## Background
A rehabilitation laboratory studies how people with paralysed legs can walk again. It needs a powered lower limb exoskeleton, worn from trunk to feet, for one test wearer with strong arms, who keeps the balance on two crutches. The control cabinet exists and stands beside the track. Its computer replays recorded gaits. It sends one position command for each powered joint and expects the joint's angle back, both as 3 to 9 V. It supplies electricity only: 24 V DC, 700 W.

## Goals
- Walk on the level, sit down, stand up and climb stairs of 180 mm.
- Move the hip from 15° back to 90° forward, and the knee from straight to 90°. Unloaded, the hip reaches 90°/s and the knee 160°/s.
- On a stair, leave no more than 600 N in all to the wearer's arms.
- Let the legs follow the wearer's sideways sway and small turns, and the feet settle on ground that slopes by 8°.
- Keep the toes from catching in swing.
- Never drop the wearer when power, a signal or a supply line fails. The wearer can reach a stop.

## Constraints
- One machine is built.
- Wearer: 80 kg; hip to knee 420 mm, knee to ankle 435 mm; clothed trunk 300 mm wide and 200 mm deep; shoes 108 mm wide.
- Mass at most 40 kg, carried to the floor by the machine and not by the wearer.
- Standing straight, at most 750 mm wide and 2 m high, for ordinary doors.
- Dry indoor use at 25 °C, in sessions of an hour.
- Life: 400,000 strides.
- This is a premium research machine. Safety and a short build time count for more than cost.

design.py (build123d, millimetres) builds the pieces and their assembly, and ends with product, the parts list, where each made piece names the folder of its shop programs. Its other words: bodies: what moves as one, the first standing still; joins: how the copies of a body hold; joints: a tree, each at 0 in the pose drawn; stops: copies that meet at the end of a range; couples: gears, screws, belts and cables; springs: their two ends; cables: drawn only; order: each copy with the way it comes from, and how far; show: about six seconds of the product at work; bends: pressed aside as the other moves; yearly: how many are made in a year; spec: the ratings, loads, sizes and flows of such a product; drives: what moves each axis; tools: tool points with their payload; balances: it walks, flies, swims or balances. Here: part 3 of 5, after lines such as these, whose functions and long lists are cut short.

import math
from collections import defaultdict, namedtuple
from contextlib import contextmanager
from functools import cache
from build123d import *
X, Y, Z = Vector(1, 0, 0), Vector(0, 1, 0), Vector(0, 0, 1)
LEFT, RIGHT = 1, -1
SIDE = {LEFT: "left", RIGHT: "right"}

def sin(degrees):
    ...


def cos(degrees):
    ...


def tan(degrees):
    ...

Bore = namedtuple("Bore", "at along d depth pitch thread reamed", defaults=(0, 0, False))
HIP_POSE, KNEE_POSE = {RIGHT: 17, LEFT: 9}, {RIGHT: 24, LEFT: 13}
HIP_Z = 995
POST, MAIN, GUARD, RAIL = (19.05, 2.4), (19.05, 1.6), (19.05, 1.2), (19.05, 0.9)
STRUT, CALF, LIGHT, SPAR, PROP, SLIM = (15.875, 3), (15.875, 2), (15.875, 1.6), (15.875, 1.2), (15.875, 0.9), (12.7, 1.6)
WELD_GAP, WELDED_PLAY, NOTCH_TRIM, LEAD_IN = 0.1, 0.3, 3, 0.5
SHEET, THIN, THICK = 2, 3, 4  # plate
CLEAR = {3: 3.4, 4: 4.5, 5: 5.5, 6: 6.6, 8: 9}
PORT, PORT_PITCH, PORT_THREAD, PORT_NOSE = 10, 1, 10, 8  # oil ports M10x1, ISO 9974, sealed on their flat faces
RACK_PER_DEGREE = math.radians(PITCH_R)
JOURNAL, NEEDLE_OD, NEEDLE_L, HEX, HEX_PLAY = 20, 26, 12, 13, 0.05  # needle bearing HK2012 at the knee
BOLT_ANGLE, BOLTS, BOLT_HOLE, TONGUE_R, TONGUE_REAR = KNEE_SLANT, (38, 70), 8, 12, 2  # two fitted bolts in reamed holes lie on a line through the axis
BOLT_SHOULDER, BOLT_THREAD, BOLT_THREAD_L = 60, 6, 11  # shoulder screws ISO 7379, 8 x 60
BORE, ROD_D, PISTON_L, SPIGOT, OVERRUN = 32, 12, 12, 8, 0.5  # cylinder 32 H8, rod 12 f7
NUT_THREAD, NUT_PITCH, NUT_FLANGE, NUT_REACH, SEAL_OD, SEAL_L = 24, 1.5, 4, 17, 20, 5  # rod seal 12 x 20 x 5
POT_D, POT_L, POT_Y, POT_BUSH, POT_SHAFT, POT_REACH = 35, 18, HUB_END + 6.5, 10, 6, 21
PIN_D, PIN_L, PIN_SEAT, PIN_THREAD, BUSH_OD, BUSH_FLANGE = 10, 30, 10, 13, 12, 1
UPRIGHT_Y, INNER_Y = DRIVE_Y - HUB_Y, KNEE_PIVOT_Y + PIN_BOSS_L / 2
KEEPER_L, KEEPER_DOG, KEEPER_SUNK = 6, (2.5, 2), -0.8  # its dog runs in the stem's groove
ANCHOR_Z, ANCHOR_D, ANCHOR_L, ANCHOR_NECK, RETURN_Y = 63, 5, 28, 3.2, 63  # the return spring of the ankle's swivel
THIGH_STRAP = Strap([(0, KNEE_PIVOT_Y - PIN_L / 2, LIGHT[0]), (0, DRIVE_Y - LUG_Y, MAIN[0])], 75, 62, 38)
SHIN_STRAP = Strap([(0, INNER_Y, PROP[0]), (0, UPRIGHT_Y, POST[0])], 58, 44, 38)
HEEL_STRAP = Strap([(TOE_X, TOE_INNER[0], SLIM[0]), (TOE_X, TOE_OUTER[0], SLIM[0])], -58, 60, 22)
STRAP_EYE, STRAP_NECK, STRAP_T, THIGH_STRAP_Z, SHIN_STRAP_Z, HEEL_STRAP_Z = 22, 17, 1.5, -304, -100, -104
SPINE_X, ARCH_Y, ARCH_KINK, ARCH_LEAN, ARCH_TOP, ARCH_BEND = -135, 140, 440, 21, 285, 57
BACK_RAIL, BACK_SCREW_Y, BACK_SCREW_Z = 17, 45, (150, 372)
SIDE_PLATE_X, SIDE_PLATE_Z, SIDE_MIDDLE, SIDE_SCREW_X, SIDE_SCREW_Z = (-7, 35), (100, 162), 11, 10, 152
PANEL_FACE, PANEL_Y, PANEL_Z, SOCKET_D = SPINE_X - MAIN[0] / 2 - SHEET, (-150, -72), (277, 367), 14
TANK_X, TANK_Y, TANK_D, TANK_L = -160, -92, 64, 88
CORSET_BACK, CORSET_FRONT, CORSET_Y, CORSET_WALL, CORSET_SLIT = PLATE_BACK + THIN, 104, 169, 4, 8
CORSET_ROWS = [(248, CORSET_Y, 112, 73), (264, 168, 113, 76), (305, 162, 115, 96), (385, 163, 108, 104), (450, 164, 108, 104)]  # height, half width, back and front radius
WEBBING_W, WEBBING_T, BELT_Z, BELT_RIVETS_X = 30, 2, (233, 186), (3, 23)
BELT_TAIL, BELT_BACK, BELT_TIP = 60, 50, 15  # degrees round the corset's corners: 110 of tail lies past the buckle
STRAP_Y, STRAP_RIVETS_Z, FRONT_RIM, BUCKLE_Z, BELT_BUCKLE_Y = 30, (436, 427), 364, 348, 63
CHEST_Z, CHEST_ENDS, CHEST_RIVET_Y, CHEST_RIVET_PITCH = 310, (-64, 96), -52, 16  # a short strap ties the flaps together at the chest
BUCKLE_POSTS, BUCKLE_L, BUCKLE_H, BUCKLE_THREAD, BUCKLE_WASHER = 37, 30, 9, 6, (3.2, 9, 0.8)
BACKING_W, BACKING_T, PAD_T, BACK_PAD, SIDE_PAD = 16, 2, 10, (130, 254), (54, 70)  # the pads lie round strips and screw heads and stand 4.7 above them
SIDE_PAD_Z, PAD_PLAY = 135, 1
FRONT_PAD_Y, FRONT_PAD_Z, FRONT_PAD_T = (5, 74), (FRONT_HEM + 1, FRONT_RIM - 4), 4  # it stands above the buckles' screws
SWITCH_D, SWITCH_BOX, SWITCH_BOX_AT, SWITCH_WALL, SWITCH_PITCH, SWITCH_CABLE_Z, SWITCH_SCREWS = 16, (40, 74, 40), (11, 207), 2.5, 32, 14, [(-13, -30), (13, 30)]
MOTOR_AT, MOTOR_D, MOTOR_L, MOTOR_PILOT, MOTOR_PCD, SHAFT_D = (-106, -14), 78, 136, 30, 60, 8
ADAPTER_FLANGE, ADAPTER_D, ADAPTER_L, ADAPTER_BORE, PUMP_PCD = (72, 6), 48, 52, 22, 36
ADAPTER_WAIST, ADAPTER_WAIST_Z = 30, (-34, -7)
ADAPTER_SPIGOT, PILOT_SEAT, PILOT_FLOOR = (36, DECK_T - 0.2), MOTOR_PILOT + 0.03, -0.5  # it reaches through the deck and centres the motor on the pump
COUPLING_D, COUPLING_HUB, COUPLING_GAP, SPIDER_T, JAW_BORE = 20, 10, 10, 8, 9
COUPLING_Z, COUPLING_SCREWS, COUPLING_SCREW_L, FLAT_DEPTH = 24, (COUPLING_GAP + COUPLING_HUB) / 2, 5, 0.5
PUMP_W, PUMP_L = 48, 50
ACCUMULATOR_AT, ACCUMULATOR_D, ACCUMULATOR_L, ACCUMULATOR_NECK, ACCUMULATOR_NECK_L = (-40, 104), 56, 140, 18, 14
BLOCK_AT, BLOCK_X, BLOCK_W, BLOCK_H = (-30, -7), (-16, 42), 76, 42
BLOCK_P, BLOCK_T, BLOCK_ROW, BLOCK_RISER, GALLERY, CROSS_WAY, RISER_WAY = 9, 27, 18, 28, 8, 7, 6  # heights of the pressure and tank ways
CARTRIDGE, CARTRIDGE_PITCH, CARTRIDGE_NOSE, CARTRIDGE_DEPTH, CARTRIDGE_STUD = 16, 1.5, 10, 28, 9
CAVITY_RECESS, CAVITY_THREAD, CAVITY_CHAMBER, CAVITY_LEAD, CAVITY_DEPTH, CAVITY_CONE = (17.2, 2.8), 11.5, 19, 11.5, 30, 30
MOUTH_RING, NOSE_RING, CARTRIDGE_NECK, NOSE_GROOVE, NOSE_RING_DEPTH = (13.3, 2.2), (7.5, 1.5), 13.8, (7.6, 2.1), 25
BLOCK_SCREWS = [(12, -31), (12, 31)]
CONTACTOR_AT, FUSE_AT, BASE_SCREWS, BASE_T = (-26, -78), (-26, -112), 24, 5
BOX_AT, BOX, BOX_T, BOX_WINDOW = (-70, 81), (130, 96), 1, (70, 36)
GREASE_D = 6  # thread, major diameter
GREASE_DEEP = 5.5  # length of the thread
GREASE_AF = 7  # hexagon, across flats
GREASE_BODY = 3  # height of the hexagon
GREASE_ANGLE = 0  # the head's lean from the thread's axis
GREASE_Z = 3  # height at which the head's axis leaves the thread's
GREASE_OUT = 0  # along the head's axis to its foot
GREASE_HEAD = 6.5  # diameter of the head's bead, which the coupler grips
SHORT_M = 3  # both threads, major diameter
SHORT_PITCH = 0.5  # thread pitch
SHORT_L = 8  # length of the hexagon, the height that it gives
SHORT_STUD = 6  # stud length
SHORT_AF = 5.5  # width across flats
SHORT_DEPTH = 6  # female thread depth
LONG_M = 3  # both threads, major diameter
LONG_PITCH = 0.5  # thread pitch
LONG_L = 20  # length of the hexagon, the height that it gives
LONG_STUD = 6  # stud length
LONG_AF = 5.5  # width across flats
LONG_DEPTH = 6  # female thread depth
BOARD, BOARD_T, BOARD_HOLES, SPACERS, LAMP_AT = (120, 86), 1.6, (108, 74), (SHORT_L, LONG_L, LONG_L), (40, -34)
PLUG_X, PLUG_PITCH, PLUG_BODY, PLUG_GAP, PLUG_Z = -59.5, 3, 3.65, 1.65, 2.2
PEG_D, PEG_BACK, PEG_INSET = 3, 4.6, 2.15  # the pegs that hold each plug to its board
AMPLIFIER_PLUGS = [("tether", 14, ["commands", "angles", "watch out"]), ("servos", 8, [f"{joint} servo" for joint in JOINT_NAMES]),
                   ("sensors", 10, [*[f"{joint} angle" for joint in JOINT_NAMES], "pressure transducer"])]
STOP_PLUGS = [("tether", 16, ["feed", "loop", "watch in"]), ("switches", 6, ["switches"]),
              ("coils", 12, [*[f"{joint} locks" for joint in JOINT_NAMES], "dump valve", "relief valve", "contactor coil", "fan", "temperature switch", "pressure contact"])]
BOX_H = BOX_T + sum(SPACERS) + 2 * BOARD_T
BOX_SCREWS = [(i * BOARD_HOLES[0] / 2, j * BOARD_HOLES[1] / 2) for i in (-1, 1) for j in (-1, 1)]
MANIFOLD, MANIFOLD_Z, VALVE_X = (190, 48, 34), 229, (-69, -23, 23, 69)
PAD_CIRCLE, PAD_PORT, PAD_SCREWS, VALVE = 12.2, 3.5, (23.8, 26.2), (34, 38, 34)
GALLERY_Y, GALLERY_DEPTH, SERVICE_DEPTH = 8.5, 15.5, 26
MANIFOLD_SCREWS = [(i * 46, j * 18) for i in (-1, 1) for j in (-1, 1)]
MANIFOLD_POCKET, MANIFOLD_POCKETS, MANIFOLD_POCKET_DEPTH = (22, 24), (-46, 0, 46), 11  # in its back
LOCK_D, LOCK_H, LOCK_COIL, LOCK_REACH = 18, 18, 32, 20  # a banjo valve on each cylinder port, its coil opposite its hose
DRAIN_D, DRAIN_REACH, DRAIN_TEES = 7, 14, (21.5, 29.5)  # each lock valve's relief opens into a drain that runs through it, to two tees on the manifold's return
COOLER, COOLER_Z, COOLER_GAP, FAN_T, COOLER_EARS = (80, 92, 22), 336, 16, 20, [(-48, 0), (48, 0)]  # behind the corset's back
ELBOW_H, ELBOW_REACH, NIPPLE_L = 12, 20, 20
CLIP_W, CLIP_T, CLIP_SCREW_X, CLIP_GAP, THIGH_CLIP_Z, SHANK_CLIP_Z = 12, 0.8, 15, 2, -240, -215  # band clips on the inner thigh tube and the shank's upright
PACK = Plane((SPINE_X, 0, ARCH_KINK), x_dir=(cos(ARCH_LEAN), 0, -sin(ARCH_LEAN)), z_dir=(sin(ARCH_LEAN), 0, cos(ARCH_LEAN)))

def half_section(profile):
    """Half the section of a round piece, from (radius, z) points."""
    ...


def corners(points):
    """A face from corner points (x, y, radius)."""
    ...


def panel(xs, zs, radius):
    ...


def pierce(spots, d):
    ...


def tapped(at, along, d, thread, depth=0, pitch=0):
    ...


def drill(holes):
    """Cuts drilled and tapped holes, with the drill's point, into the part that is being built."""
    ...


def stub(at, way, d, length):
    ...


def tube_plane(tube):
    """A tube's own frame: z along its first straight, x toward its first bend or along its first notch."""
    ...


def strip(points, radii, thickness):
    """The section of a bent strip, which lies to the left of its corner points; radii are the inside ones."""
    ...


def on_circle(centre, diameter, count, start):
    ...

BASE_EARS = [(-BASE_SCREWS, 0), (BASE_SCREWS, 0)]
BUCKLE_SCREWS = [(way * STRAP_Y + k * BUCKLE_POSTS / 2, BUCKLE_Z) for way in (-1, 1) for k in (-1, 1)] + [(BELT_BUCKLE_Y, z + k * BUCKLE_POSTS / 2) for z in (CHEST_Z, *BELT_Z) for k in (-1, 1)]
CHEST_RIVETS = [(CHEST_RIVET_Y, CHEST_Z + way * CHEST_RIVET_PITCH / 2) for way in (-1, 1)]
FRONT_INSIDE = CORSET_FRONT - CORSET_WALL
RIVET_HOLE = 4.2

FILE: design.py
def pad(size, half, strips):
    with BuildPart() as foam:
        with BuildSketch(Plane.XZ):
            RectangleRounded(*size, 10)
            with Locations(*[(0, z) for z in strips]):
                SlotCenterToCenter(2 * half, BACKING_W + 2 * PAD_PLAY, mode=Mode.SUBTRACT)
        extrude(amount=PAD_T / 2, both=True)
    return foam.part


@cache
def make_back_pad():
    return pad(BACK_PAD, BACK_SCREW_Y, [z - sum(BACK_SCREW_Z) / 2 for z in BACK_SCREW_Z])


@cache
def make_side_pad():
    return pad(SIDE_PAD, SIDE_SCREW_X, [SIDE_SCREW_Z - SIDE_PAD_Z])


@cache
def make_front_pad():
    with BuildPart() as foam:
        with BuildSketch(Plane.XZ):
            add(panel(FRONT_PAD_Y, FRONT_PAD_Z, 6))
            pierce(sorted({(abs(y), z) for y, z in BUCKLE_SCREWS + CHEST_RIVETS}), BUCKLE_WASHER[1] + PAD_PLAY)
        extrude(amount=FRONT_PAD_T / 2, both=True)
    return foam.part


BELT_BACK_R, BELT_FRONT_R = CORSET_ROWS[0][2:]
TAIL_RUN, BACK_RUN = BELT_FRONT_R * tan(BELT_TAIL / 2), BELT_BACK_R * tan(BELT_BACK / 2)
TAIL_CORNER, BACK_CORNER = Vector(CORSET_FRONT, CORSET_Y - BELT_FRONT_R + TAIL_RUN), Vector(CORSET_BACK + BELT_BACK_R - BACK_RUN, -CORSET_Y)
BELT_PATH = [TAIL_CORNER + Vector(-sin(BELT_TAIL), cos(BELT_TAIL)) * (TAIL_RUN + BELT_TIP), TAIL_CORNER, Vector(CORSET_FRONT, -CORSET_Y), BACK_CORNER,
             BACK_CORNER + Vector(-cos(BELT_BACK), sin(BELT_BACK)) * (BACK_RUN + BELT_TIP)]
BELT_RADII = [BELT_FRONT_R, BELT_FRONT_R, BELT_BACK_R]
CORSET_INSIDE = CORSET_BACK + CORSET_WALL
STRAP_HANG, STRAP_OVER, STRAP_STEP = FRONT_INSIDE - FRONT_PAD_T - 1, CORSET_FRONT + WEBBING_T + 0.5, BUCKLE_Z - BUCKLE_L / 2 - 1.5
STRAP_PATH = [(CORSET_INSIDE, STRAP_RIVETS_Z[0] + 7), (CORSET_INSIDE, 418), (-46, 200), (46, 200), (STRAP_HANG, 330), (STRAP_HANG, FRONT_RIM + 0.5), (CORSET_FRONT, FRONT_RIM + 0.5),
              (CORSET_FRONT, STRAP_STEP), (STRAP_OVER, STRAP_STEP - 5), (STRAP_OVER, 172)]
STRAP_RADII = [30, 50, 50, 30, 2, 2, 4, 4]


@cache
def make_belt():
    with BuildPart() as belt:
        extrude(strip(BELT_PATH, BELT_RADII, WEBBING_T), WEBBING_W / 2, both=True)
        drill([Bore(Vector(x, -CORSET_Y, 0), -Y, RIVET_HOLE, WEBBING_T) for x in BELT_RIVETS_X])
    return belt.part


@cache
def make_shoulder_strap():
    with BuildPart() as strap:
        extrude(Plane.XZ * strip(STRAP_PATH, STRAP_RADII, WEBBING_T), WEBBING_W / 2, both=True)
        drill([Bore(Vector(CORSET_INSIDE, 0, z), X, RIVET_HOLE, WEBBING_T) for z in STRAP_RIVETS_Z])
    return strap.part


@cache
def make_chest_strap():
    with BuildPart() as strap:
        with BuildSketch(Plane.XZ):
            add(panel(CHEST_ENDS, (CHEST_Z - WEBBING_W / 2, CHEST_Z + WEBBING_W / 2), 3))
            pierce(CHEST_RIVETS, RIVET_HOLE)
        extrude(amount=WEBBING_T / 2, both=True)
    return strap.part


@cache
def make_switch_box():
    w, h, deep = SWITCH_BOX
    with BuildPart() as box:
        with BuildSketch():
            RectangleRounded(w, h, 6)
        extrude(amount=deep)
        chamfer(box.edges().group_by(Axis.Z)[-1], 1.2)
        with BuildSketch():
            RectangleRounded(w - 2 * SWITCH_WALL, h - 2 * SWITCH_WALL, 6 - SWITCH_WALL)
            with Locations(*[(x * 1.1, y * 1.05) for x, y in SWITCH_SCREWS]):
                RectangleRounded(11, 11, 3, mode=Mode.SUBTRACT)
        extrude(amount=deep - SWITCH_WALL, mode=Mode.SUBTRACT)
        drill([Bore(Vector(x, y, 0), Z, 2.3, 12) for x, y in SWITCH_SCREWS] + [Bore(Vector(0, way * SWITCH_PITCH / 2, deep), -Z, SWITCH_D + 0.2, 3) for way in (-1, 1)]
              + [Bore(Vector(w / 2, SWITCH_PITCH / 2, SWITCH_CABLE_Z), -X, 6, 3)])
    return box.part


# ---- Power pack
ADAPTER_OUTSIDE = [(ADAPTER_D / 2 - LEAD_IN, -ADAPTER_L), (ADAPTER_D / 2, LEAD_IN - ADAPTER_L), (ADAPTER_D / 2, -ADAPTER_FLANGE[1]), (ADAPTER_FLANGE[0] / 2, -ADAPTER_FLANGE[1]), (ADAPTER_FLANGE[0] / 2, 0)]
ADAPTER_INSIDE = [(ADAPTER_BORE / 2 + LEAD_IN, -ADAPTER_L), (ADAPTER_BORE / 2, LEAD_IN - ADAPTER_L), (ADAPTER_BORE / 2, PILOT_FLOOR)]
ADAPTER_TOP = [(ADAPTER_SPIGOT[0] / 2, 0), (ADAPTER_SPIGOT[0] / 2, ADAPTER_SPIGOT[1])]
ADAPTER_RECESS = [(PILOT_SEAT / 2 + 0.3, ADAPTER_SPIGOT[1]), (PILOT_SEAT / 2, ADAPTER_SPIGOT[1] - 0.3), (PILOT_SEAT / 2, PILOT_FLOOR)]
PUMP_SCREWS, MOTOR_SCREWS = on_circle((0, 0), PUMP_PCD, 2, 0), on_circle((0, 0), MOTOR_PCD, 4, 45)
ADAPTER_HOLES = ([Bore(Vector(x, y, 0), -Z, CLEAR[5], ADAPTER_FLANGE[1]) for x, y in MOTOR_SCREWS] + [tapped((x, y, -ADAPTER_L), Z, 5, 11.5) for x, y in PUMP_SCREWS]
                 + [Bore(Vector(0, -ADAPTER_WAIST / 2, -COUPLING_Z), Y, 8, ADAPTER_WAIST / 2 - 6)])  # the last shows the coupling's spider


@cache
def make_pump_adapter():
    with BuildPart() as adapter:
        revolve(half_section(ADAPTER_OUTSIDE + ADAPTER_TOP + ADAPTER_RECESS + ADAPTER_INSIDE[::-1]), Axis.Z)
        revolve(Plane.XZ * panel((ADAPTER_WAIST / 2, ADAPTER_D), ADAPTER_WAIST_Z, 0), Axis.Z, mode=Mode.SUBTRACT)
        drill(ADAPTER_HOLES)
    return adapter.part


def port(at, along):
    return tapped(at, along, PORT, PORT_THREAD, PORT_THREAD + 2.5, PORT_PITCH)


# The block's left row is the pump's, with the dump valve and the filter; its right row is the accumulator's, with the relief valve and the gauge. Only the tank way joins them
BLOCK_ROWS = (-BLOCK_ROW, BLOCK_ROW)
BLOCK_WAYS = ([Bore(Vector(0, -BLOCK_W / 2, BLOCK_T), Y, CROSS_WAY, BLOCK_W / 2 + BLOCK_ROW)]
              + [Bore(Vector(BLOCK_X[1], y, z), -X, CROSS_WAY, BLOCK_X[1]) for y, z in ((-BLOCK_ROW, BLOCK_P), (BLOCK_ROW, BLOCK_P), (0, BLOCK_T))]
              + [Bore(Vector(BLOCK_RISER, y, BLOCK_H), -Z, RISER_WAY, BLOCK_H - BLOCK_P) for y in BLOCK_ROWS])
CAVITIES = [tapped((0, y, BLOCK_H), -Z, CARTRIDGE, CAVITY_THREAD, CAVITY_CHAMBER, CARTRIDGE_PITCH) for y in BLOCK_ROWS]
BLOCK_HOLES = (BLOCK_WAYS + [port(way.at, way.along) for way in BLOCK_WAYS] + [Bore(Vector(x, y, BLOCK_H), -Z, CLEAR[5], BLOCK_H) for x, y in BLOCK_SCREWS]
               + [Bore(cavity.at, -Z, CARTRIDGE_NOSE, CAVITY_DEPTH, reamed=True) for cavity in CAVITIES] + CAVITIES)
CAVITY_PILOT = (CARTRIDGE_NOSE - 0.2, CAVITY_DEPTH + 1.5)  # drilled ahead of the reamer
# The lead-ins of recess and seat: diameter and depth of their mouths
CAVITY_LEADS = [(CAVITY_RECESS[0] + 0.7, 0), (CAVITY_LEAD, CAVITY_CHAMBER + (CARTRIDGE - CARTRIDGE_PITCH - CAVITY_LEAD) / 2 / tan(59))]


@cache
def make_supply_block():
    with BuildPart() as block:
        extrude(panel(BLOCK_X, (-BLOCK_W / 2, BLOCK_W / 2), 3), BLOCK_H)
        drill(BLOCK_HOLES + [Bore(cavity.at, -Z, *CAVITY_PILOT) for cavity in CAVITIES])
        with Locations(*[cavity.at for cavity in CAVITIES]):
            Cylinder(CAVITY_RECESS[0] / 2, 2 * CAVITY_RECESS[1], mode=Mode.SUBTRACT)
        for d, depth in CAVITY_LEADS:
            with Locations(*[cavity.at - Z * depth for cavity in CAVITIES]):
                Cone(d / 2 - 1, d / 2 + 1, 2 / tan(CAVITY_CONE), mode=Mode.SUBTRACT)
    return block.part


VALVE_SCREWS = [(i * PAD_SCREWS[0] / 2, j * PAD_SCREWS[1] / 2) for i in (-1, 1) for j in (-1, 1)]
MANIFOLD_WAYS = ([Bore(Vector(end * MANIFOLD[0] / 2, way * GALLERY_Y, -GALLERY_DEPTH), X * -end, GALLERY, MANIFOLD[0] / 2 + 0.5) for end in (-1, 1) for way in (-1, 1)]
                 + [Bore(Vector(x + way * PAD_CIRCLE / 2, way * MANIFOLD[1] / 2, -SERVICE_DEPTH), Y * -way, 4, MANIFOLD[1] / 2 + 1) for x in VALVE_X for way in (-1, 1)]
                 + [Bore(Vector(0, way * MANIFOLD[1] / 2, -GALLERY_DEPTH), Y * -way, RISER_WAY, MANIFOLD[1] / 2 - GALLERY_Y) for way in (-1, 1)])
MANIFOLD_HOLES = (MANIFOLD_WAYS + [port(way.at, way.along) for way in MANIFOLD_WAYS]
                  + [Bore(Vector(x, way * PAD_CIRCLE / 2, 0), -Z, PAD_PORT, GALLERY_DEPTH) for x in VALVE_X for way in (-1, 1)]
                  + [Bore(Vector(x + way * PAD_CIRCLE / 2, 0, 0), -Z, PAD_PORT, SERVICE_DEPTH) for x in VALVE_X for way in (-1, 1)]
                  + [tapped((x + i, j, 0), -Z, 4, 8, 9.5) for x in VALVE_X for i, j in VALVE_SCREWS] + [Bore(Vector(x, y, 0), -Z, CLEAR[4], MANIFOLD[2]) for x, y in MANIFOLD_SCREWS])


def manifold_pocket(x):
    wide, high = MANIFOLD_POCKET
    return panel((x - wide / 2, x + wide / 2), (-high / 2, high / 2), 6.5)


@cache
def make_valve_manifold():
    with BuildPart() as manifold:
        with BuildSketch():
            RectangleRounded(*MANIFOLD[:2], 3)
        extrude(amount=-MANIFOLD[2])
        with BuildSketch(Plane.XY.offset(-MANIFOLD[2])):
            add([manifold_pocket(x) for x in MANIFOLD_POCKETS])
        extrude(amount=MANIFOLD_POCKET_DEPTH, mode=Mode.SUBTRACT)
        drill(MANIFOLD_HOLES)
    return manifold.part


BOX_WINDOW_Z = 28


@cache
def make_control_box():
    with BuildPart() as box:
        for plane, across, along in ((Plane.XZ, *BOX), (Plane.YZ, *BOX[::-1])):
            extrude(plane * strip([(-across / 2, BOX_H), (-across / 2, 0), (across / 2, 0), (across / 2, BOX_H)], [BOX_T] * 2, BOX_T), along / 2 - 2 * BOX_T, both=True)
        with BuildSketch(Plane.YZ.offset(-BOX[0] / 2)):
            with Locations((0, BOX_WINDOW_Z)):
                RectangleRounded(*BOX_WINDOW, 6)
        extrude(amount=BOX_T, mode=Mode.SUBTRACT)
        drill([Bore(Vector(x, y, 0), Z, CLEAR[3], BOX_T) for x, y in BOX_SCREWS])
    return box.part


@cache
def make_control_box_lid():
    with BuildPart() as lid:
        with BuildSketch(Plane.XZ):
            RectangleRounded(*BOX, 3)
            pierce(BOX_SCREWS, CLEAR[3])
            pierce([LAMP_AT], 5)
        extrude(amount=BOX_T / 2, both=True)
    return lid.part


def plug_places(plugs):
    """Each plug of a board as (name, poles, leads, y of its middle)."""
    widths = [poles / 2 * PLUG_PITCH + PLUG_BODY + PLUG_GAP for name, poles, leads in plugs]
    for k, plug in enumerate(plugs):
        yield *plug, sum(widths[:k]) + (widths[k] - sum(widths)) / 2


def bare_board(plugs):
    pegs = {(PLUG_X + PEG_BACK, y + way * ((poles / 2 - 1) * PLUG_PITCH / 2 - PEG_INSET) * (poles > 6)) for name, poles, leads, y in plug_places(plugs) for way in (-1, 1)}
    with BuildPart() as board:
        with BuildSketch():
            Rectangle(*BOARD)
            pierce(BOX_SCREWS, 3.2)
            pierce(sorted(pegs), PEG_D)
        extrude(amount=BOARD_T)
    return board.part


@cache
def make_valve_amplifier_board():
    return bare_board(AMPLIFIER_PLUGS)


@cache
def make_stop_board():
    return bare_board(STOP_PLUGS)

# ---- Bought parts
def hexagon(across, z0, z1, mode=Mode.ADD):
    add(Pos(0, 0, z0) * Solid.extrude(Face(Wire.make_polygon(on_circle((0, 0), across / cos(30), 6, 0))), Z * (z1 - z0)), mode=mode)


def turned_part(profile):
    with BuildPart() as part:
        revolve(half_section(profile), Axis.Z)
    return part.part


@cache
def make_sleeve(bore, outside, length):
    return turned_part([(bore / 2, 0), (outside / 2, 0), (outside / 2, length), (bore / 2, length)])


def screw_shank(d, length):
    return [(0, -length), (0.4 * d, -length), (d / 2, 0.1 * d - length), (d / 2, 0)]


@cache
def make_cap_screw(d, length):
    head, key = {3: (5.5, 2.5), 4: (7, 3), 5: (8.5, 4), 6: (10, 5), 8: (13, 6)}[d]
    with BuildPart() as screw:
        revolve(half_section([*screw_shank(d, length), (head / 2, 0), (head / 2, 0.9 * d), (head / 2 - 0.1 * d, d), (0, d)]), Axis.Z)
        hexagon(key, 0.45 * d, d, Mode.SUBTRACT)
    return screw.part


@cache
def make_button_screw(d, length):
    head, high, key = {3: (5.7, 1.65, 2), 6: (10.5, 3.3, 4), 8: (14, 4.4, 5)}[d]
    with BuildPart() as screw:
        revolve(half_section([*screw_shank(d, length), (head / 2, 0), (head / 2, 0.15 * high), (0.45 * head, 0.4 * high), (0.35 * head, 0.75 * high), (0.23 * head, high), (0, high)]), Axis.Z)
        hexagon(key, 0.4 * high, high, Mode.SUBTRACT)
    return screw.part


@cache
def make_set_screw(d, length):
    with BuildPart() as screw:
        revolve(half_section([*screw_shank(d, length), (0, 0)]), Axis.Z)
        hexagon(d / 2, -0.4 * length, 0, Mode.SUBTRACT)
    return screw.part


@cache
def make_keeper_screw():
    dog, thread = KEEPER_DOG[0] / 2, KEEPER_L - KEEPER_DOG[1]
    with BuildPart() as screw:
        revolve(half_section([(0, -KEEPER_L), (dog, -KEEPER_L), (dog, -thread), (2, -thread), (2, 0), (0, 0)]), Axis.Z)
        hexagon(2, -2, 0, Mode.SUBTRACT)
    return screw.part


@cache
def make_nut(d, across, high):
    with BuildPart() as part:
        hexagon(across, 0, high)
        Cylinder(d / 2, 2 * high, mode=Mode.SUBTRACT)
    return part.part


@cache
def make_lock_nut(d):
    across, body, high = {5: (8, 4.7, 6.2), 6: (10, 5.2, 7), 8: (13, 6.8, 9.2)}[d]
    with BuildPart() as part:
        hexagon(across, 0, body)
        revolve(half_section([(0, body), (0.47 * across, body), (0.47 * across, high - 0.9), (0.4 * across, high), (0, high)]), Axis.Z)
        Cylinder(d / 2, 2 * high, mode=Mode.SUBTRACT)
    return part.part


@cache
def make_shoulder_screw():
    length = PIN_L + PIN_SEAT
    with BuildPart() as screw:
        revolve(half_section([*screw_shank(8, PIN_THREAD)[:-1], (4, -2.8), (3.1, -2.8), (3.1, 0), (PIN_D / 2 - 0.3, 0), (PIN_D / 2 - 0.015, 0.3), (PIN_D / 2 - 0.015, length), (8, length), (8, length + 6.3), (7.3, length + 7), (0, length + 7)]), Axis.Z)
        hexagon(5, length + 2.8, length + 7, Mode.SUBTRACT)
    return screw.part


@cache
def make_fitted_bolt():
    r, core = BOLT_HOLE / 2 - 0.015, 0.38 * BOLT_THREAD
    stud = [(x, z - BOLT_SHOULDER) for x, z in [*screw_shank(BOLT_THREAD, BOLT_THREAD_L)[:-1], (BOLT_THREAD / 2, -2), (core, -2), (core, 0)]]
    with BuildPart() as bolt:
        revolve(half_section([*stud, (r - 0.3, -BOLT_SHOULDER), (r, 0.3 - BOLT_SHOULDER), (r, 0), (6.5, 0), (6.5, 5), (6, 5.5), (0, 5.5)]), Axis.Z)
        hexagon(4, 2.2, 5.5, Mode.SUBTRACT)
    return bolt.part


@cache
def make_flange_nut():
    with BuildPart() as part:
        revolve(half_section([(0, 0), (7.1, 0), (7.1, 1.1), (4.7, 2.2), (4.7, 7.1), (4, 8), (0, 8)]), Axis.Z)
        hexagon(10, 1, 6)
        Cylinder(BOLT_THREAD / 2, 20, mode=Mode.SUBTRACT)
    return part.part


@cache
def make_flanged_bush(bore, outside, flange, length, thick=BUSH_FLANGE):
    r, seat = bore / 2, outside / 2
    return turned_part([(r, thick), (flange / 2, thick), (flange / 2, 0), (seat, 0), (seat, thick + 0.6 - length), (seat - 0.2, thick - length), (r, thick - length)])


@cache
def make_grease_nipple():
    lean = math.radians(GREASE_ANGLE)
    along = (math.sin(lean), 0, math.cos(lean))
    with BuildPart() as nipple:
        Cylinder(GREASE_D / 2, GREASE_DEEP, align=(Align.CENTER, Align.CENTER, Align.MAX))
        chamfer(nipple.edges().group_by(Axis.Z)[0], 0.6)
        with BuildSketch():
            RegularPolygon(GREASE_AF / 2, 6, major_radius=False, rotation=30)  # a flat faces +x
        extrude(amount=GREASE_BODY)
        with BuildSketch(Plane(origin=(0, 0, GREASE_Z), x_dir=(along[2], 0, -along[0]), z_dir=(0, -1, 0))):  # half the head
            f = GREASE_OUT
            Polygon((0, 0), (3, 0), (3, f), (2.45, f + 1.4), (2.45, f + 2.8), (GREASE_HEAD / 2, f + 3.8), (GREASE_HEAD / 2, f + 4.9), (1.6, f + 7.5), (0, f + 7.5), align=None)
        revolve(axis=Axis((0, 0, GREASE_Z), along))
        with Locations(Plane(origin=(0, 0, GREASE_Z), x_dir=(along[2], 0, -along[0]), z_dir=along).offset(GREASE_OUT + 7.5)):
            Cylinder(1, 1, mode=Mode.SUBTRACT)
            with Locations((0, 0, -0.9)):
                Sphere(0.9)  # the ball that closes it
        with Locations((0, 0, -GREASE_DEEP)):
            Cylinder(1.25, GREASE_DEEP + GREASE_Z, align=(Align.CENTER, Align.CENTER, Align.MIN), mode=Mode.SUBTRACT)
    return nipple.part


@cache
def make_band_clip():
    r, ear = MAIN[0] / 2, CLIP_SCREW_X + 4.5
    with BuildPart() as clip:
        with BuildSketch():
            for grow, mode in ((CLIP_T, Mode.ADD), (0, Mode.SUBTRACT)):
                Circle(r + grow, mode=mode)
                Rectangle(ear, CLIP_GAP + 2 * grow, align=(Align.MIN, Align.CENTER), mode=mode)
        extrude(amount=CLIP_W / 2, both=True)
        drill([Bore(Vector(CLIP_SCREW_X, -CLIP_GAP, 0), Y, CLEAR[3], 2 * CLIP_GAP)])
    return clip.part


def limb_strap(strap):
    (x, inner, inner_d), (_, outer, outer_d) = strap.eyes
    way = math.copysign(1, strap.reach - x)
    band = strip([(x + way * (inner_d + STRAP_T) / 2, inner), (strap.reach, inner), (strap.reach, outer), (x + way * (outer_d + STRAP_T) / 2, outer)], [strap.radius] * 2, STRAP_T)
    with BuildPart() as part:
        extrude(band, strap.width / 2, both=True)
        with Locations(*[eye[:2] for eye in strap.eyes]):
            Box(2 * STRAP_NECK, 2 * STRAP_NECK, strap.width, mode=Mode.SUBTRACT)
        extrude(band, STRAP_EYE / 2, both=True)
        for x, y, d in strap.eyes:
            with Locations((x, y)):
                Cylinder(d / 2 + STRAP_T, STRAP_EYE)
                Cylinder(d / 2, STRAP_EYE, mode=Mode.SUBTRACT)
    return part.part


@cache
def make_thigh_strap():
    return limb_strap(THIGH_STRAP)


@cache
def make_shin_strap():
    return limb_strap(SHIN_STRAP)


@cache
def make_heel_strap():
    return limb_strap(HEEL_STRAP)


@cache
def make_pin(d, length):
    return turned_part([(0, 0), (0.4 * d, 0), (d / 2, 0.1 * d), (d / 2, length - 0.1 * d), (0.4 * d, length), (0, length)])


@cache
def make_anchor_pin():
    r, neck = ANCHOR_D / 2, INNER_Y + LIGHT[0] / 2 - RETURN_Y
    return turned_part([(0, 0), (r - LEAD_IN, 0), (r, LEAD_IN), (r, neck - 1.8), (ANCHOR_NECK / 2, neck - 1), (ANCHOR_NECK / 2, neck + 1), (r, neck + 1.8),
                        (r, ANCHOR_L - LEAD_IN), (r - LEAD_IN, ANCHOR_L), (0, ANCHOR_L)])


@cache
def make_tube_plug(d, wall):
    r, bore = d / 2, d / 2 - wall
    ribs = [point for z in (-2, -5, -8) for point in ((bore - 0.6, z), (bore + 0.3, z), (bore + 0.3, z - 0.8), (bore - 0.6, z - 2))]
    return turned_part([(0, 2), (r - 1, 2), (r, 1), (r, 0), (bore - 0.6, 0), *ribs, (bore - 2, -10), (bore - 2, 0), (0, 0)])


@cache
def make_rivet():
    grip = CORSET_WALL + WEBBING_T
    return turned_part([(0, 2.4), (2, 1.9), (3.1, 0.9), (3.5, 0), (2, 0), (2, -grip), (3.5, -grip), (3.1, -0.9 - grip), (2, -1.9 - grip), (0, -2.4 - grip)])


@cache
def make_o_ring(bore, cord):
    with BuildPart() as ring:
        Torus((bore + cord) / 2, cord / 2)
    return ring.part


NEEDLE_D, NEEDLES, CUP_WALL = 2, 26, 1


@cache
def make_needle_bearing_cup(length):
    with BuildPart() as cup:
        Cylinder(NEEDLE_OD / 2, length)
        fillet(cup.edges().filter_by(GeomType.CIRCLE), 0.8 * CUP_WALL)  # drawn and rolled over
        Cylinder(NEEDLE_OD / 2 - CUP_WALL, length - 2 * CUP_WALL, mode=Mode.SUBTRACT)
        Cylinder(JOURNAL / 2 + 0.2 * NEEDLE_D, length, mode=Mode.SUBTRACT)  # the lips keep the cage in
    return Pos(0, 0, length / 2) * cup.part


@cache
def make_needle_bearing_needles(length):
    middle, room = (JOURNAL + NEEDLE_D) / 2, length - 2 * CUP_WALL
    with BuildPart() as needles:
        Cylinder(middle + 0.25 * NEEDLE_D, room - 0.2)  # the cage
        Cylinder(middle - 0.2 * NEEDLE_D, room, mode=Mode.SUBTRACT)
        with PolarLocations(middle, NEEDLES):
            Cylinder(NEEDLE_D / 2 - 0.01, room - 0.4 * NEEDLE_D - 0.6)
    return Pos(0, 0, length / 2) * needles.part


@cache
def make_rod_seal():
    r, w = ROD_D / 2, (SEAL_OD - ROD_D) / 2
    m = r + w / 2
    with BuildPart() as seal:
        with BuildSketch(Plane.XZ):
            with BuildLine():  # heel, outer lip, the open U, inner lip; the flanks stand back behind the lips
                Polyline((m, 0.55 * SEAL_L), (m - 0.2 * w, SEAL_L), (r + 0.12 * w, SEAL_L), (r, 0.82 * SEAL_L), (r + 0.05 * w, 0.4 * SEAL_L), (r + 0.02 * w, 0.06 * SEAL_L), (r + 0.07 * w, 0),
                         (r + 0.93 * w, 0), (r + 0.98 * w, 0.06 * SEAL_L), (r + 0.95 * w, 0.4 * SEAL_L), (r + w, 0.82 * SEAL_L), (r + 0.88 * w, SEAL_L), (m + 0.2 * w, SEAL_L), (m, 0.55 * SEAL_L))
            make_face()
            fillet(vertices().sort_by(lambda v: abs(v.X - m) + abs(v.Z - 0.55 * SEAL_L))[0], 0.1 * w)
        revolve(axis=Axis.Z)
    return seal.part


POT_LEAD = Vector(POT_D / 2 + 6, 0, -POT_L / 2)


@cache
def make_potentiometer():
    with BuildPart() as body:
        revolve(half_section([(0, -POT_L), (8, -POT_L), (8, 1.5 - POT_L), (12, 1.5 - POT_L), (12, -POT_L), (POT_D / 2 - 1.5, -POT_L), (POT_D / 2, 1.5 - POT_L), (POT_D / 2, 0), (POT_BUSH / 2, 0),
                              (POT_BUSH / 2, 6), (POT_SHAFT / 2 + 0.03, 6), (POT_SHAFT / 2 + 0.03, -8), (0, -8)]), Axis.Z)
        stub(POT_LEAD, -X, 8, 8)
    return body.part


@cache
def make_potentiometer_shaft():
    return turned_part([(0, -7.9), (POT_SHAFT / 2, -7.9), (POT_SHAFT / 2, POT_REACH), (POT_SHAFT / 2 - 0.5, POT_REACH + 0.5), (0, POT_REACH + 0.5)])


def port_nose():
    stub((0, 0, 0), -Z, PORT, PORT_NOSE)


def oil_way(at, way, length):
    with Locations(Plane(at, z_dir=way)):
        Cylinder(2, length, align=(Align.CENTER, Align.CENTER, Align.MIN), mode=Mode.SUBTRACT)


@cache
def make_elbow(outlets):
    with BuildPart() as fitting:
        port_nose()
        hexagon(14, 0, 5)
        stub((0, 0, 5), Z, 12, outlets * ELBOW_H)
        for k in range(1, outlets + 1):
            stub((0, 0, k * ELBOW_H), X, 9, ELBOW_REACH)
            with Locations(Plane((12, 0, k * ELBOW_H), z_dir=X)):
                Cylinder(5.5, 7)
            oil_way((0, 0, k * ELBOW_H), X, ELBOW_REACH)
        oil_way((0, 0, -PORT_NOSE), Z, outlets * ELBOW_H + PORT_NOSE)
    return fitting.part


def drain_nipples(z, way):
    stub(Z * z - way * DRAIN_REACH, way, DRAIN_D, 2 * DRAIN_REACH)


@cache
def make_drain_tee():
    with BuildPart() as fitting:
        port_nose()
        hexagon(14, 0, 5)
        stub((0, 0, 5), Z, 11, DRAIN_TEES[1])
        for z in DRAIN_TEES:
            drain_nipples(z, X)
            oil_way((-DRAIN_REACH, 0, z), X, 2 * DRAIN_REACH)
        drill([Bore(Z * -PORT_NOSE, Z, 5, PORT_NOSE + DRAIN_TEES[1])])
    return fitting.part


@cache
def make_drain_cap():
    r = DRAIN_D / 2
    return turned_part([(0, 0), (r, 0), (r, -4), (r + 1, -4), (r + 1, 1.5), (0, 1.5)])


@cache
def make_nipple():
    with BuildPart() as fitting:
        port_nose()
        hexagon(14, 0, 10)
        stub((0, 0, 10), Z, 10, NIPPLE_L - 10)
        oil_way((0, 0, NIPPLE_L), -Z, NIPPLE_L + PORT_NOSE)
    return fitting.part


@cache
def make_port_plug():
    with BuildPart() as plug:
        port_nose()
        stub((0, 0, 0), Z, 14, 3)
        hexagon(5, -2, 3, Mode.SUBTRACT)
    return plug.part


@cache
def make_port_sensor(length):
    with BuildPart() as sensor:
        port_nose()
        hexagon(14, 0, 8)
        stub((0, 0, 8), Z, 12, length - 8)
    return sensor.part


@cache
def make_lock_valve():
    with BuildPart() as valve:
        port_nose()
        stub((0, 0, 0), Z, 16, LOCK_H + 6)
        hexagon(14, LOCK_H + 6, LOCK_H + 10)
        stub((0, 0, LOCK_H), X, 10, LOCK_REACH)
        stub((0, 0, LOCK_H), -X, 10, LOCK_COIL)
        stub((-9, 0, LOCK_H), -X, LOCK_D, LOCK_COIL - 12)
        drain_nipples(LOCK_H, Y)
        for way in (-1, 1):
            oil_way((0, way * DRAIN_REACH, LOCK_H), Y * -way, DRAIN_REACH - 4)
        oil_way((0, 0, LOCK_H), -Z, LOCK_H + PORT_NOSE)
        oil_way((0, 0, LOCK_H), X, LOCK_REACH)
    return valve.part


COOLER_MIDDLE, COOLER_FACE, COOLER_NIPPLE = COOLER_GAP + COOLER[2] / 2, COOLER_GAP + COOLER[2] + FAN_T, 14
COOLER_PORTS = {"cooler inlet": (Vector(-COOLER[0] / 2, -38, COOLER_MIDDLE), -X), "cooler outlet": (Vector(24, COOLER[1] / 2, COOLER_MIDDLE), Y)}


@cache
def make_oil_cooler():
    wide, high, deep = COOLER
    with BuildPart() as cooler:
        with Locations((0, 0, COOLER_MIDDLE)):
            Box(*COOLER)
            with GridLocations(8, 0, 9, 1):
                Box(5, wide - 10, deep, mode=Mode.SUBTRACT)  # the air's way between the plates
        with BuildSketch(Plane.XY.offset(COOLER_GAP + deep)):
            RectangleRounded(wide, wide, 5)
            Circle(wide / 2 - 2, mode=Mode.SUBTRACT)
            Circle(16)
            with PolarLocations(25, 7):
                Rectangle(27, 5, rotation=15)
        extrude(amount=FAN_T)
        for x, y in COOLER_EARS:
            with Locations((math.copysign(wide / 2 - 1, x), y, (COOLER_GAP + 1) / 2)):
                Box(2, 30, COOLER_GAP + 1)
            with BuildSketch():
                with Locations((x - math.copysign(2, x), y)):
                    Rectangle(16, 30)
                pierce([(x, y)], CLEAR[4])
            extrude(amount=THIN)
        for at, out in COOLER_PORTS.values():
            stub(at, out, 11, COOLER_NIPPLE)
    return cooler.part


VALVE_BASE = 13


@cache
def make_servo_valve():
    with BuildPart() as valve:
        with BuildSketch():
            RectangleRounded(*VALVE[:2], 3)
            pierce(VALVE_SCREWS, CLEAR[4])
        extrude(amount=VALVE_BASE)
        revolve(half_section([(0, VALVE_BASE), (13, VALVE_BASE), (13, VALVE[2] - 3), (10, VALVE[2]), (4, VALVE[2]), (4, VALVE[2] + 4), (0, VALVE[2] + 4)]), Axis.Z)
    return valve.part


@cache
def make_cartridge():
    nose, neck, recess = CARTRIDGE_NOSE / 2 - 0.03, CARTRIDGE_NECK / 2, CAVITY_RECESS[1]
    groove = [(r, way * NOSE_GROOVE[1] / 2 - NOSE_RING_DEPTH) for way in (-1, 1) for r in (NOSE_GROOVE[0] / 2, nose)[::way]]
    with BuildPart() as valve:
        revolve(half_section([(0, -CARTRIDGE_DEPTH), (nose, -CARTRIDGE_DEPTH), *groove, (nose, -CARTRIDGE_STUD), (CARTRIDGE / 2, -CARTRIDGE_STUD), (CARTRIDGE / 2, -recess),
                              (neck, -recess), (neck, 0), (0, 0)]), Axis.Z)
        hexagon(19, 0, 8)
        revolve(half_section([(0, 8), (13, 8), (13, DUMP_L - 6), (5, DUMP_L - 5), (5, DUMP_L), (0, DUMP_L)]), Axis.Z)
    return valve.part


FILTER_L, GAUGE_Z, CHECK_H, CHECK_REACH, DUMP_L = 48, 58, 14, 34, 48


@cache
def make_oil_filter():
    with BuildPart() as body:
        port_nose()
        hexagon(19, 0, 7)
        stub((0, 0, 7), Z, 22, FILTER_L - 7)
        drill([Bore(Vector(0, 0, FILTER_L), -Z, PORT, PORT_THREAD)])
        oil_way((0, 0, FILTER_L), -Z, FILTER_L + PORT_NOSE)
    return body.part


@cache
def make_check_valve():
    with BuildPart() as valve:
        port_nose()
        hexagon(17, 0, CHECK_H + 8)
        stub((0, 0, CHECK_H), X, 14, CHECK_REACH)
        oil_way((0, 0, CHECK_H), -Z, CHECK_H + PORT_NOSE)
        oil_way((0, 0, CHECK_H), X, CHECK_REACH)
    return valve.part


@cache
def make_pressure_gauge():
    with BuildPart() as gauge:
        port_nose()
        hexagon(14, 0, 10)
        stub((0, 0, 10), Z, 9, GAUGE_Z - 28)
        stub((-12, 0, GAUGE_Z), X, 42, 20)
        with Locations(Plane((8, 0, GAUGE_Z), z_dir=X)):
            Cylinder(18, 4, mode=Mode.SUBTRACT)
    return gauge.part


MOTOR_SHAFT_END, MOTOR_TIP, MOTOR_STUDS = -22, 192, [Vector(MOTOR_D / 2 * cos(a), MOTOR_D / 2 * sin(a), 16) for a in (205, 228)]


@cache
def make_motor():
    r, can = MOTOR_D / 2, 86
    with BuildPart() as case:
        revolve(half_section([(SHAFT_D / 2 + 0.05, -2.5), (MOTOR_PILOT / 2, -2.5), (MOTOR_PILOT / 2, 0), (r, 0), (r, 7), (r - 1, 7), (r - 1, can), (r, can), (r, can + 4), (r - 2, can + 4), (r - 2, can + 7),
                              (r, can + 7), (r, can + 11), (r - 3, can + 11), (r - 3, MOTOR_L - 5), (r - 8, MOTOR_L), (17, MOTOR_L), (15, MOTOR_L + 12), (12, MOTOR_L + 12), (12, MOTOR_L + 24),
                              (7, MOTOR_L + 24), (7, MOTOR_L + 38), (SHAFT_D / 2 + 0.05, MOTOR_L + 38)]), Axis.Z)
        with Locations((0, 0, can + 27)), PolarLocations(r, 4, -50):
            Box(26, 36, 24, mode=Mode.SUBTRACT)  # brush windows
        with Locations((0, 0, can + 27)), PolarLocations(r - 11, 4, -50):
            Box(9, 12, 12)
        for at in MOTOR_STUDS:
            stub(at + Vector(at.X, at.Y).normalized() * 8, Vector(-at.X, -at.Y), 9, 12)
        drill([Bore(Vector(x, y, 0), Z, 5, 9) for x, y in MOTOR_SCREWS])
    return case.part


@cache
def make_flatted_shaft(z0, z1, flat):
    with BuildPart() as shaft:
        stub((0, 0, z0), Z, SHAFT_D, z1 - z0)
        with Locations((0, -SHAFT_D / 2, flat)):
            Box(SHAFT_D, 2 * FLAT_DEPTH, 10, mode=Mode.SUBTRACT)
    return shaft.part


def jaws(turn, count):
    """So many of a coupling's jaws, each an eighth of the round."""
    with BuildSketch() as sectors:
        with PolarLocations(0, count, turn):
            Polygon((0, 0), *[(COUPLING_D, way * COUPLING_D * tan(22.5)) for way in (-1, 1)], align=None)
        Circle(COUPLING_D / 2, mode=Mode.INTERSECT)
        Circle(JAW_BORE / 2, mode=Mode.SUBTRACT)
    return sectors.sketch


COUPLING_HOLE = Bore(Vector(0, -COUPLING_D / 2, COUPLING_SCREWS), Y, 4, (COUPLING_D - SHAFT_D) / 2 + 1)


@cache
def make_coupling_hub():
    with BuildPart() as hub:
        stub(Z * COUPLING_GAP / 2, Z, COUPLING_D, COUPLING_HUB)
        extrude(Pos(Z=-SPIDER_T / 2) * jaws(45, 2), (COUPLING_GAP + SPIDER_T) / 2)
        Cylinder(SHAFT_D / 2, COUPLING_GAP + 2 * COUPLING_HUB, mode=Mode.SUBTRACT)
        drill([COUPLING_HOLE])
    return hub.part


@cache
def make_coupling_spider():
    with BuildPart() as spider:
        Cylinder(COUPLING_D / 2 - 0.2, SPIDER_T)
        extrude(jaws(45, 4), SPIDER_T, both=True, mode=Mode.SUBTRACT)
    return spider.part


PUMP_OUTLET, PUMP_INLET, PUMP_SHAFT = Vector(0, PUMP_W / 2 + 16, -PUMP_L / 2), Vector(0, 0, -PUMP_L - 64), (-19.9, 23)


@cache
def make_pump():
    with BuildPart() as body:
        with BuildSketch():
            RectangleRounded(PUMP_W + 4, PUMP_W, 12)
            pierce(PUMP_SCREWS, CLEAR[5])
        extrude(amount=-PUMP_L)
        stub((0, 0, 0), Z, ADAPTER_BORE - 0.05, 4)
        stub(PUMP_OUTLET, -Y, 13, 17)
        stub(PUMP_INLET, Z, 12, -PUMP_INLET.Z - PUMP_L)
        stub(PUMP_INLET + Z * 22, Z, 19, 28)  # suction strainer
        hexagon(17, PUMP_INLET.Z + 4, PUMP_INLET.Z + 13)
        Cylinder(SHAFT_D / 2 + 0.05, 40, mode=Mode.SUBTRACT)
    return body.part


TANK_PORTS = [(Vector(cos(a), sin(a)), z) for a, z in ((180, 16), (115, 46), (75, 68))]  # suction, and the returns of valves and relief
TANK_REACH = TANK_D / 2 + 14


@cache
def make_reservoir():
    r = TANK_D / 2
    with BuildPart() as tank:
        revolve(half_section([(0, -14), (4, -14), (4, 0), (r, 0), (r, 8), (r - 1, 8), (r - 1, TANK_L - 8), (r, TANK_L - 8), (r, TANK_L), (9, TANK_L), (9, TANK_L + 9), (0, TANK_L + 9)]), Axis.Z)
        for way, z in TANK_PORTS:
            stub(Z * z, way, 14, TANK_REACH)
    return tank.part


@cache
def make_accumulator():
    r = ACCUMULATOR_D / 2
    with BuildPart() as shell:
        revolve(Plane.XZ * corners([(0, -ACCUMULATOR_NECK_L, 0), (ACCUMULATOR_NECK / 2, -ACCUMULATOR_NECK_L, 0), (ACCUMULATOR_NECK / 2, 0, 0), (r, 0, 13), (r, ACCUMULATOR_L, 13), (6, ACCUMULATOR_L, 0), (6, ACCUMULATOR_L + 14, 0), (0, ACCUMULATOR_L + 14, 0)]), Axis.Z)
        drill([Bore(Vector(0, 0, -ACCUMULATOR_NECK_L), Z, PORT, PORT_THREAD + 1)])
    return shell.part


CONTACTOR, FUSE, STUD_X, STUD_H = (36, 38), (16, 18), 11, 8


@cache
def make_eared_unit(width, high):
    with BuildPart() as unit:
        with BuildSketch():
            RectangleRounded(2 * BASE_SCREWS + 10, width, 3)
            pierce(BASE_EARS, CLEAR[3])
        extrude(amount=BASE_T)
        with BuildSketch():
            RectangleRounded(2 * BASE_SCREWS - 10, width, 4)
        extrude(amount=high)
        for way in (-1, 1):
            stub((way * STUD_X, 0, high), Z, 10, STUD_H)
    return unit.part


@cache
def make_edge_grommet():
    with BuildPart() as grommet:
        for grow, z0, z1 in ((0, 0, BOX_T), (4, -1, 0), (4, BOX_T, BOX_T + 1)):
            with BuildSketch(Plane.XY.offset(z0)):
                RectangleRounded(BOX_WINDOW[0] + grow, BOX_WINDOW[1] + grow, 6 + grow / 2)
                RectangleRounded(BOX_WINDOW[0] - 2, BOX_WINDOW[1] - 2, 5, mode=Mode.SUBTRACT)
            extrude(amount=z1 - z0)
    return grommet.part


@cache
def make_cable_grommet():
    return turned_part([(1.75, 1), (4, 1), (4, 0), (3, 0), (3, -SWITCH_WALL), (4, -SWITCH_WALL), (4, -SWITCH_WALL - 1), (1.75, -SWITCH_WALL - 1)])


@cache
def make_buckle():
    with BuildPart() as frame:
        with BuildSketch():
            RectangleRounded(BUCKLE_POSTS + 6, BUCKLE_L, 4)
        extrude(amount=BUCKLE_H)
        chamfer(frame.edges().group_by(Axis.Z)[-1], 1.2)
        Box(WEBBING_W + 1, 2 * BUCKLE_L, 2 * WEBBING_T, mode=Mode.SUBTRACT)
        with Locations((0, 6, BUCKLE_H)):
            Box(WEBBING_W - 6, 12, 6, mode=Mode.SUBTRACT)  # under the lever
        drill([Bore(Vector(way * BUCKLE_POSTS / 2, 0, 0), Z, 3, BUCKLE_THREAD) for way in (-1, 1)])
    return frame.part


SOCKET_BACK, PLUG_L = 12, 34


@cache
def make_socket():
    return turned_part([(0, -SOCKET_BACK), (SOCKET_D / 2, -SOCKET_BACK), (SOCKET_D / 2, 0), (8.5, 0), (8.5, 2), (6, 2), (6, 10), (0, 10)])


@cache
def make_plug():
    return turned_part([(6, 3), (8.5, 3), (8.5, 14), (7, 14), (7, PLUG_L - 8), (5, PLUG_L), (0, PLUG_L), (0, 10), (6, 10)])


@cache
def make_panel_switch(deep, *head):
    return turned_part([(0, -deep), (SWITCH_D / 2, -deep), (SWITCH_D / 2, 0), (10, 0), (10, 4), *head, (0, head[-1][1])])


@cache
def make_tapping_screw(length):
    return turned_part([(0, -length), (0.3, -length), (1.45, 2.3 - length), (1.45, 0), (2.75, 0), (2.75, 1.4), (1.8, 2.4), (0, 2.4)])


@cache
def make_short_standoff():
    up, down = (Align.CENTER, Align.CENTER, Align.MIN), (Align.CENTER, Align.CENTER, Align.MAX)
    with BuildPart() as standoff:
        Cylinder(0.59 * SHORT_AF, SHORT_L, align=up)
        chamfer(standoff.edges().filter_by(GeomType.CIRCLE), 0.08 * SHORT_AF)  # turned ends, which cut the hexagon's corners
        with BuildSketch():
            RegularPolygon(SHORT_AF / 2, 6, major_radius=False, rotation=30)
        extrude(amount=SHORT_L, mode=Mode.INTERSECT)
        with Locations((0, 0, SHORT_L)):
            Cylinder(SHORT_M / 2, SHORT_DEPTH, align=down, mode=Mode.SUBTRACT)  # female thread, at its major diameter
        Cylinder(SHORT_M / 2 - 0.65 * SHORT_PITCH, 1.5 * SHORT_PITCH, align=down)  # undercut
        with Locations((0, 0, -1.5 * SHORT_PITCH)):
            Cylinder(SHORT_M / 2, SHORT_STUD - 1.5 * SHORT_PITCH, align=down)  # stud
        chamfer(standoff.edges().group_by(Axis.Z)[0], 0.6 * SHORT_PITCH)
    return standoff.part


@cache
def make_long_standoff():
    up, down = (Align.CENTER, Align.CENTER, Align.MIN), (Align.CENTER, Align.CENTER, Align.MAX)
    with BuildPart() as standoff:
        Cylinder(0.59 * LONG_AF, LONG_L, align=up)
        chamfer(standoff.edges().filter_by(GeomType.CIRCLE), 0.08 * LONG_AF)  # turned ends, which cut the hexagon's corners
        with BuildSketch():
            RegularPolygon(LONG_AF / 2, 6, major_radius=False, rotation=30)
        extrude(amount=LONG_L, mode=Mode.INTERSECT)
        with Locations((0, 0, LONG_L)):
            Cylinder(LONG_M / 2, LONG_DEPTH, align=down, mode=Mode.SUBTRACT)  # female thread, at its major diameter
        Cylinder(LONG_M / 2 - 0.65 * LONG_PITCH, 1.5 * LONG_PITCH, align=down)  # undercut
        with Locations((0, 0, -1.5 * LONG_PITCH)):
            Cylinder(LONG_M / 2, LONG_STUD - 1.5 * LONG_PITCH, align=down)  # stud
        chamfer(standoff.edges().group_by(Axis.Z)[0], 0.6 * LONG_PITCH)
    return standoff.part


# ---- Layout: each copy with its place, its body, what it is joined to, and the way it goes in
PLACES, BODIES = defaultdict(list), defaultdict(list)
JOINS, JOINTS, COUPLES, STOPS, SPRINGS, BUFFERS, DRIVES, CABLES, ORDER = [], [], [], [], [], [], [], [], []
BENCHES = [ORDER]
ORIGIN = Vector()


def listed(vector):
    return [round(c, 5) for c in vector]


@contextmanager
def bench(name):
    """What is fitted within it is built aside, as a group."""
    BENCHES.append([])
    yield "@" + name
    ORDER.append({"group": name, "steps": BENCHES.pop()})


class Link:
    """A body and a frame on it. Places are given as they lie on the left side, and are mirrored for the right."""

    def __init__(self, body, plane, side=LEFT):
        self.body, self.plane, self.side = body, plane, side

    def point(self, at):
        x, y, z = Vector(at)
        return self.plane.from_local_coords((x, self.side * y, z))

    def way(self, along):
        return (self.point(along) - self.plane.origin).normalized()

    def within(self, at=ORIGIN, x=None, z=Z, body=None, side=None):
        z = Vector(z).normalized()
        x = Vector(x) if x else X if abs(z.X) < 0.7 else Y
        return Link(body or self.body, Plane(self.point(at), x_dir=self.way(x - z * x.dot(z)), z_dir=self.way(z)), side or self.side)

    def leaning(self, at, back, body=None, side=None):
        """A frame at that place whose z leans back by so many degrees."""
        return self.within(at, (cos(back), 0, sin(back)), (-sin(back), 0, cos(back)), body, side)

    def place(self, name, at=ORIGIN, x=None, z=Z, **joins):
        PLACES[name].append(self.within(at, x, z).plane.location)
        copy = f"{name}-{len(PLACES[name])}"
        BODIES[self.body].append(copy)
        for how, others in joins.items():
            JOINS.extend([copy, other, how] for other in ([others] if isinstance(others, str) else others))
        return copy

    def put(self, copies, way=None, travel=0):
        step = {"put": [copies] if isinstance(copies, str) else copies}
        BENCHES[-1].append(step | {"from": listed(self.way(way)), "travel": travel} if travel else step)

    def fit(self, name, at=ORIGIN, x=None, z=Z, way=None, travel=0, **joins):
        """Places a copy and puts it in, along its own axis unless a way is given."""
        copy = self.place(name, at, x, z, **joins)
        self.put(copy, way or z, travel)
        return copy

    def tube(self, name, tube, way=None, travel=0, handed=False, **joins):
        own = tube_plane(tube)
        return self.fit(f"{SIDE[self.side].capitalize()} {name}" if handed else name, own.origin, own.x_dir, own.z_dir, way, travel, **joins)

    def lay(self, name, at, x=X, v=Y, way=None, travel=0, **joins):
        """A flat piece whose own x and z lie along x and v."""
        return self.fit(name, at, x, v, way, travel, **joins)

    def hinge(self, name, moves, at, axis, span=None, **more):
        JOINTS.append({"name": name, "type": "hinge", "on": self.body, "moves": moves.body, "at": listed(self.point(at)), "axis": listed(self.way(axis) * self.side)}
                      | ({"range": list(span)} if span else {}) | more)

    def spot(self, at):
        return [self.body, listed(self.point(at))]


def last_run(tube):
    return (tube.points[-1] - tube.points[-2]).normalized()


def strokes(side, hip, knee):
    """Where the rods stand with hip and knee bent by these angles."""
    return {f"{SIDE[side]} hip rod": (hip - HIP_POSE[side]) * RACK_PER_DEGREE, f"{SIDE[side]} knee rod": (KNEE_POSE[side] - knee) * RACK_PER_DEGREE}


def mid(pair):
    return sum(pair) / 2


FRAME = Link("back frame", Plane(Z * HIP_Z, x_dir=-Y))
BACKPACK = FRAME.leaning(PACK.origin, -ARCH_LEAN)
MOUTHS = {}  # where hoses and cables end: name -> (link, point, outward)


def fit_elbow(link, name, at, out, outlet):
    link.fit("Elbow", at, outlet, out, travel=12)
    MOUTHS[name] = link, Vector(at) + out * ELBOW_H + outlet * ELBOW_REACH, outlet


def fit_lock_valve(link, name, at, out, outlet, onward):
    """Its drain runs through it, more or less the way "onward"."""
    drain = max((out.cross(outlet) * way for way in (-1, 1)), key=onward.dot)
    for mouth, way, reach in (("", outlet, LOCK_REACH), (" coil", -outlet, LOCK_COIL), (" drain in", -drain, DRAIN_REACH), (" drain out", drain, DRAIN_REACH)):
        MOUTHS[name + mouth] = link, at + out * LOCK_H + way * reach, way
    return link.fit("Lock valve", at, outlet, out, travel=10)
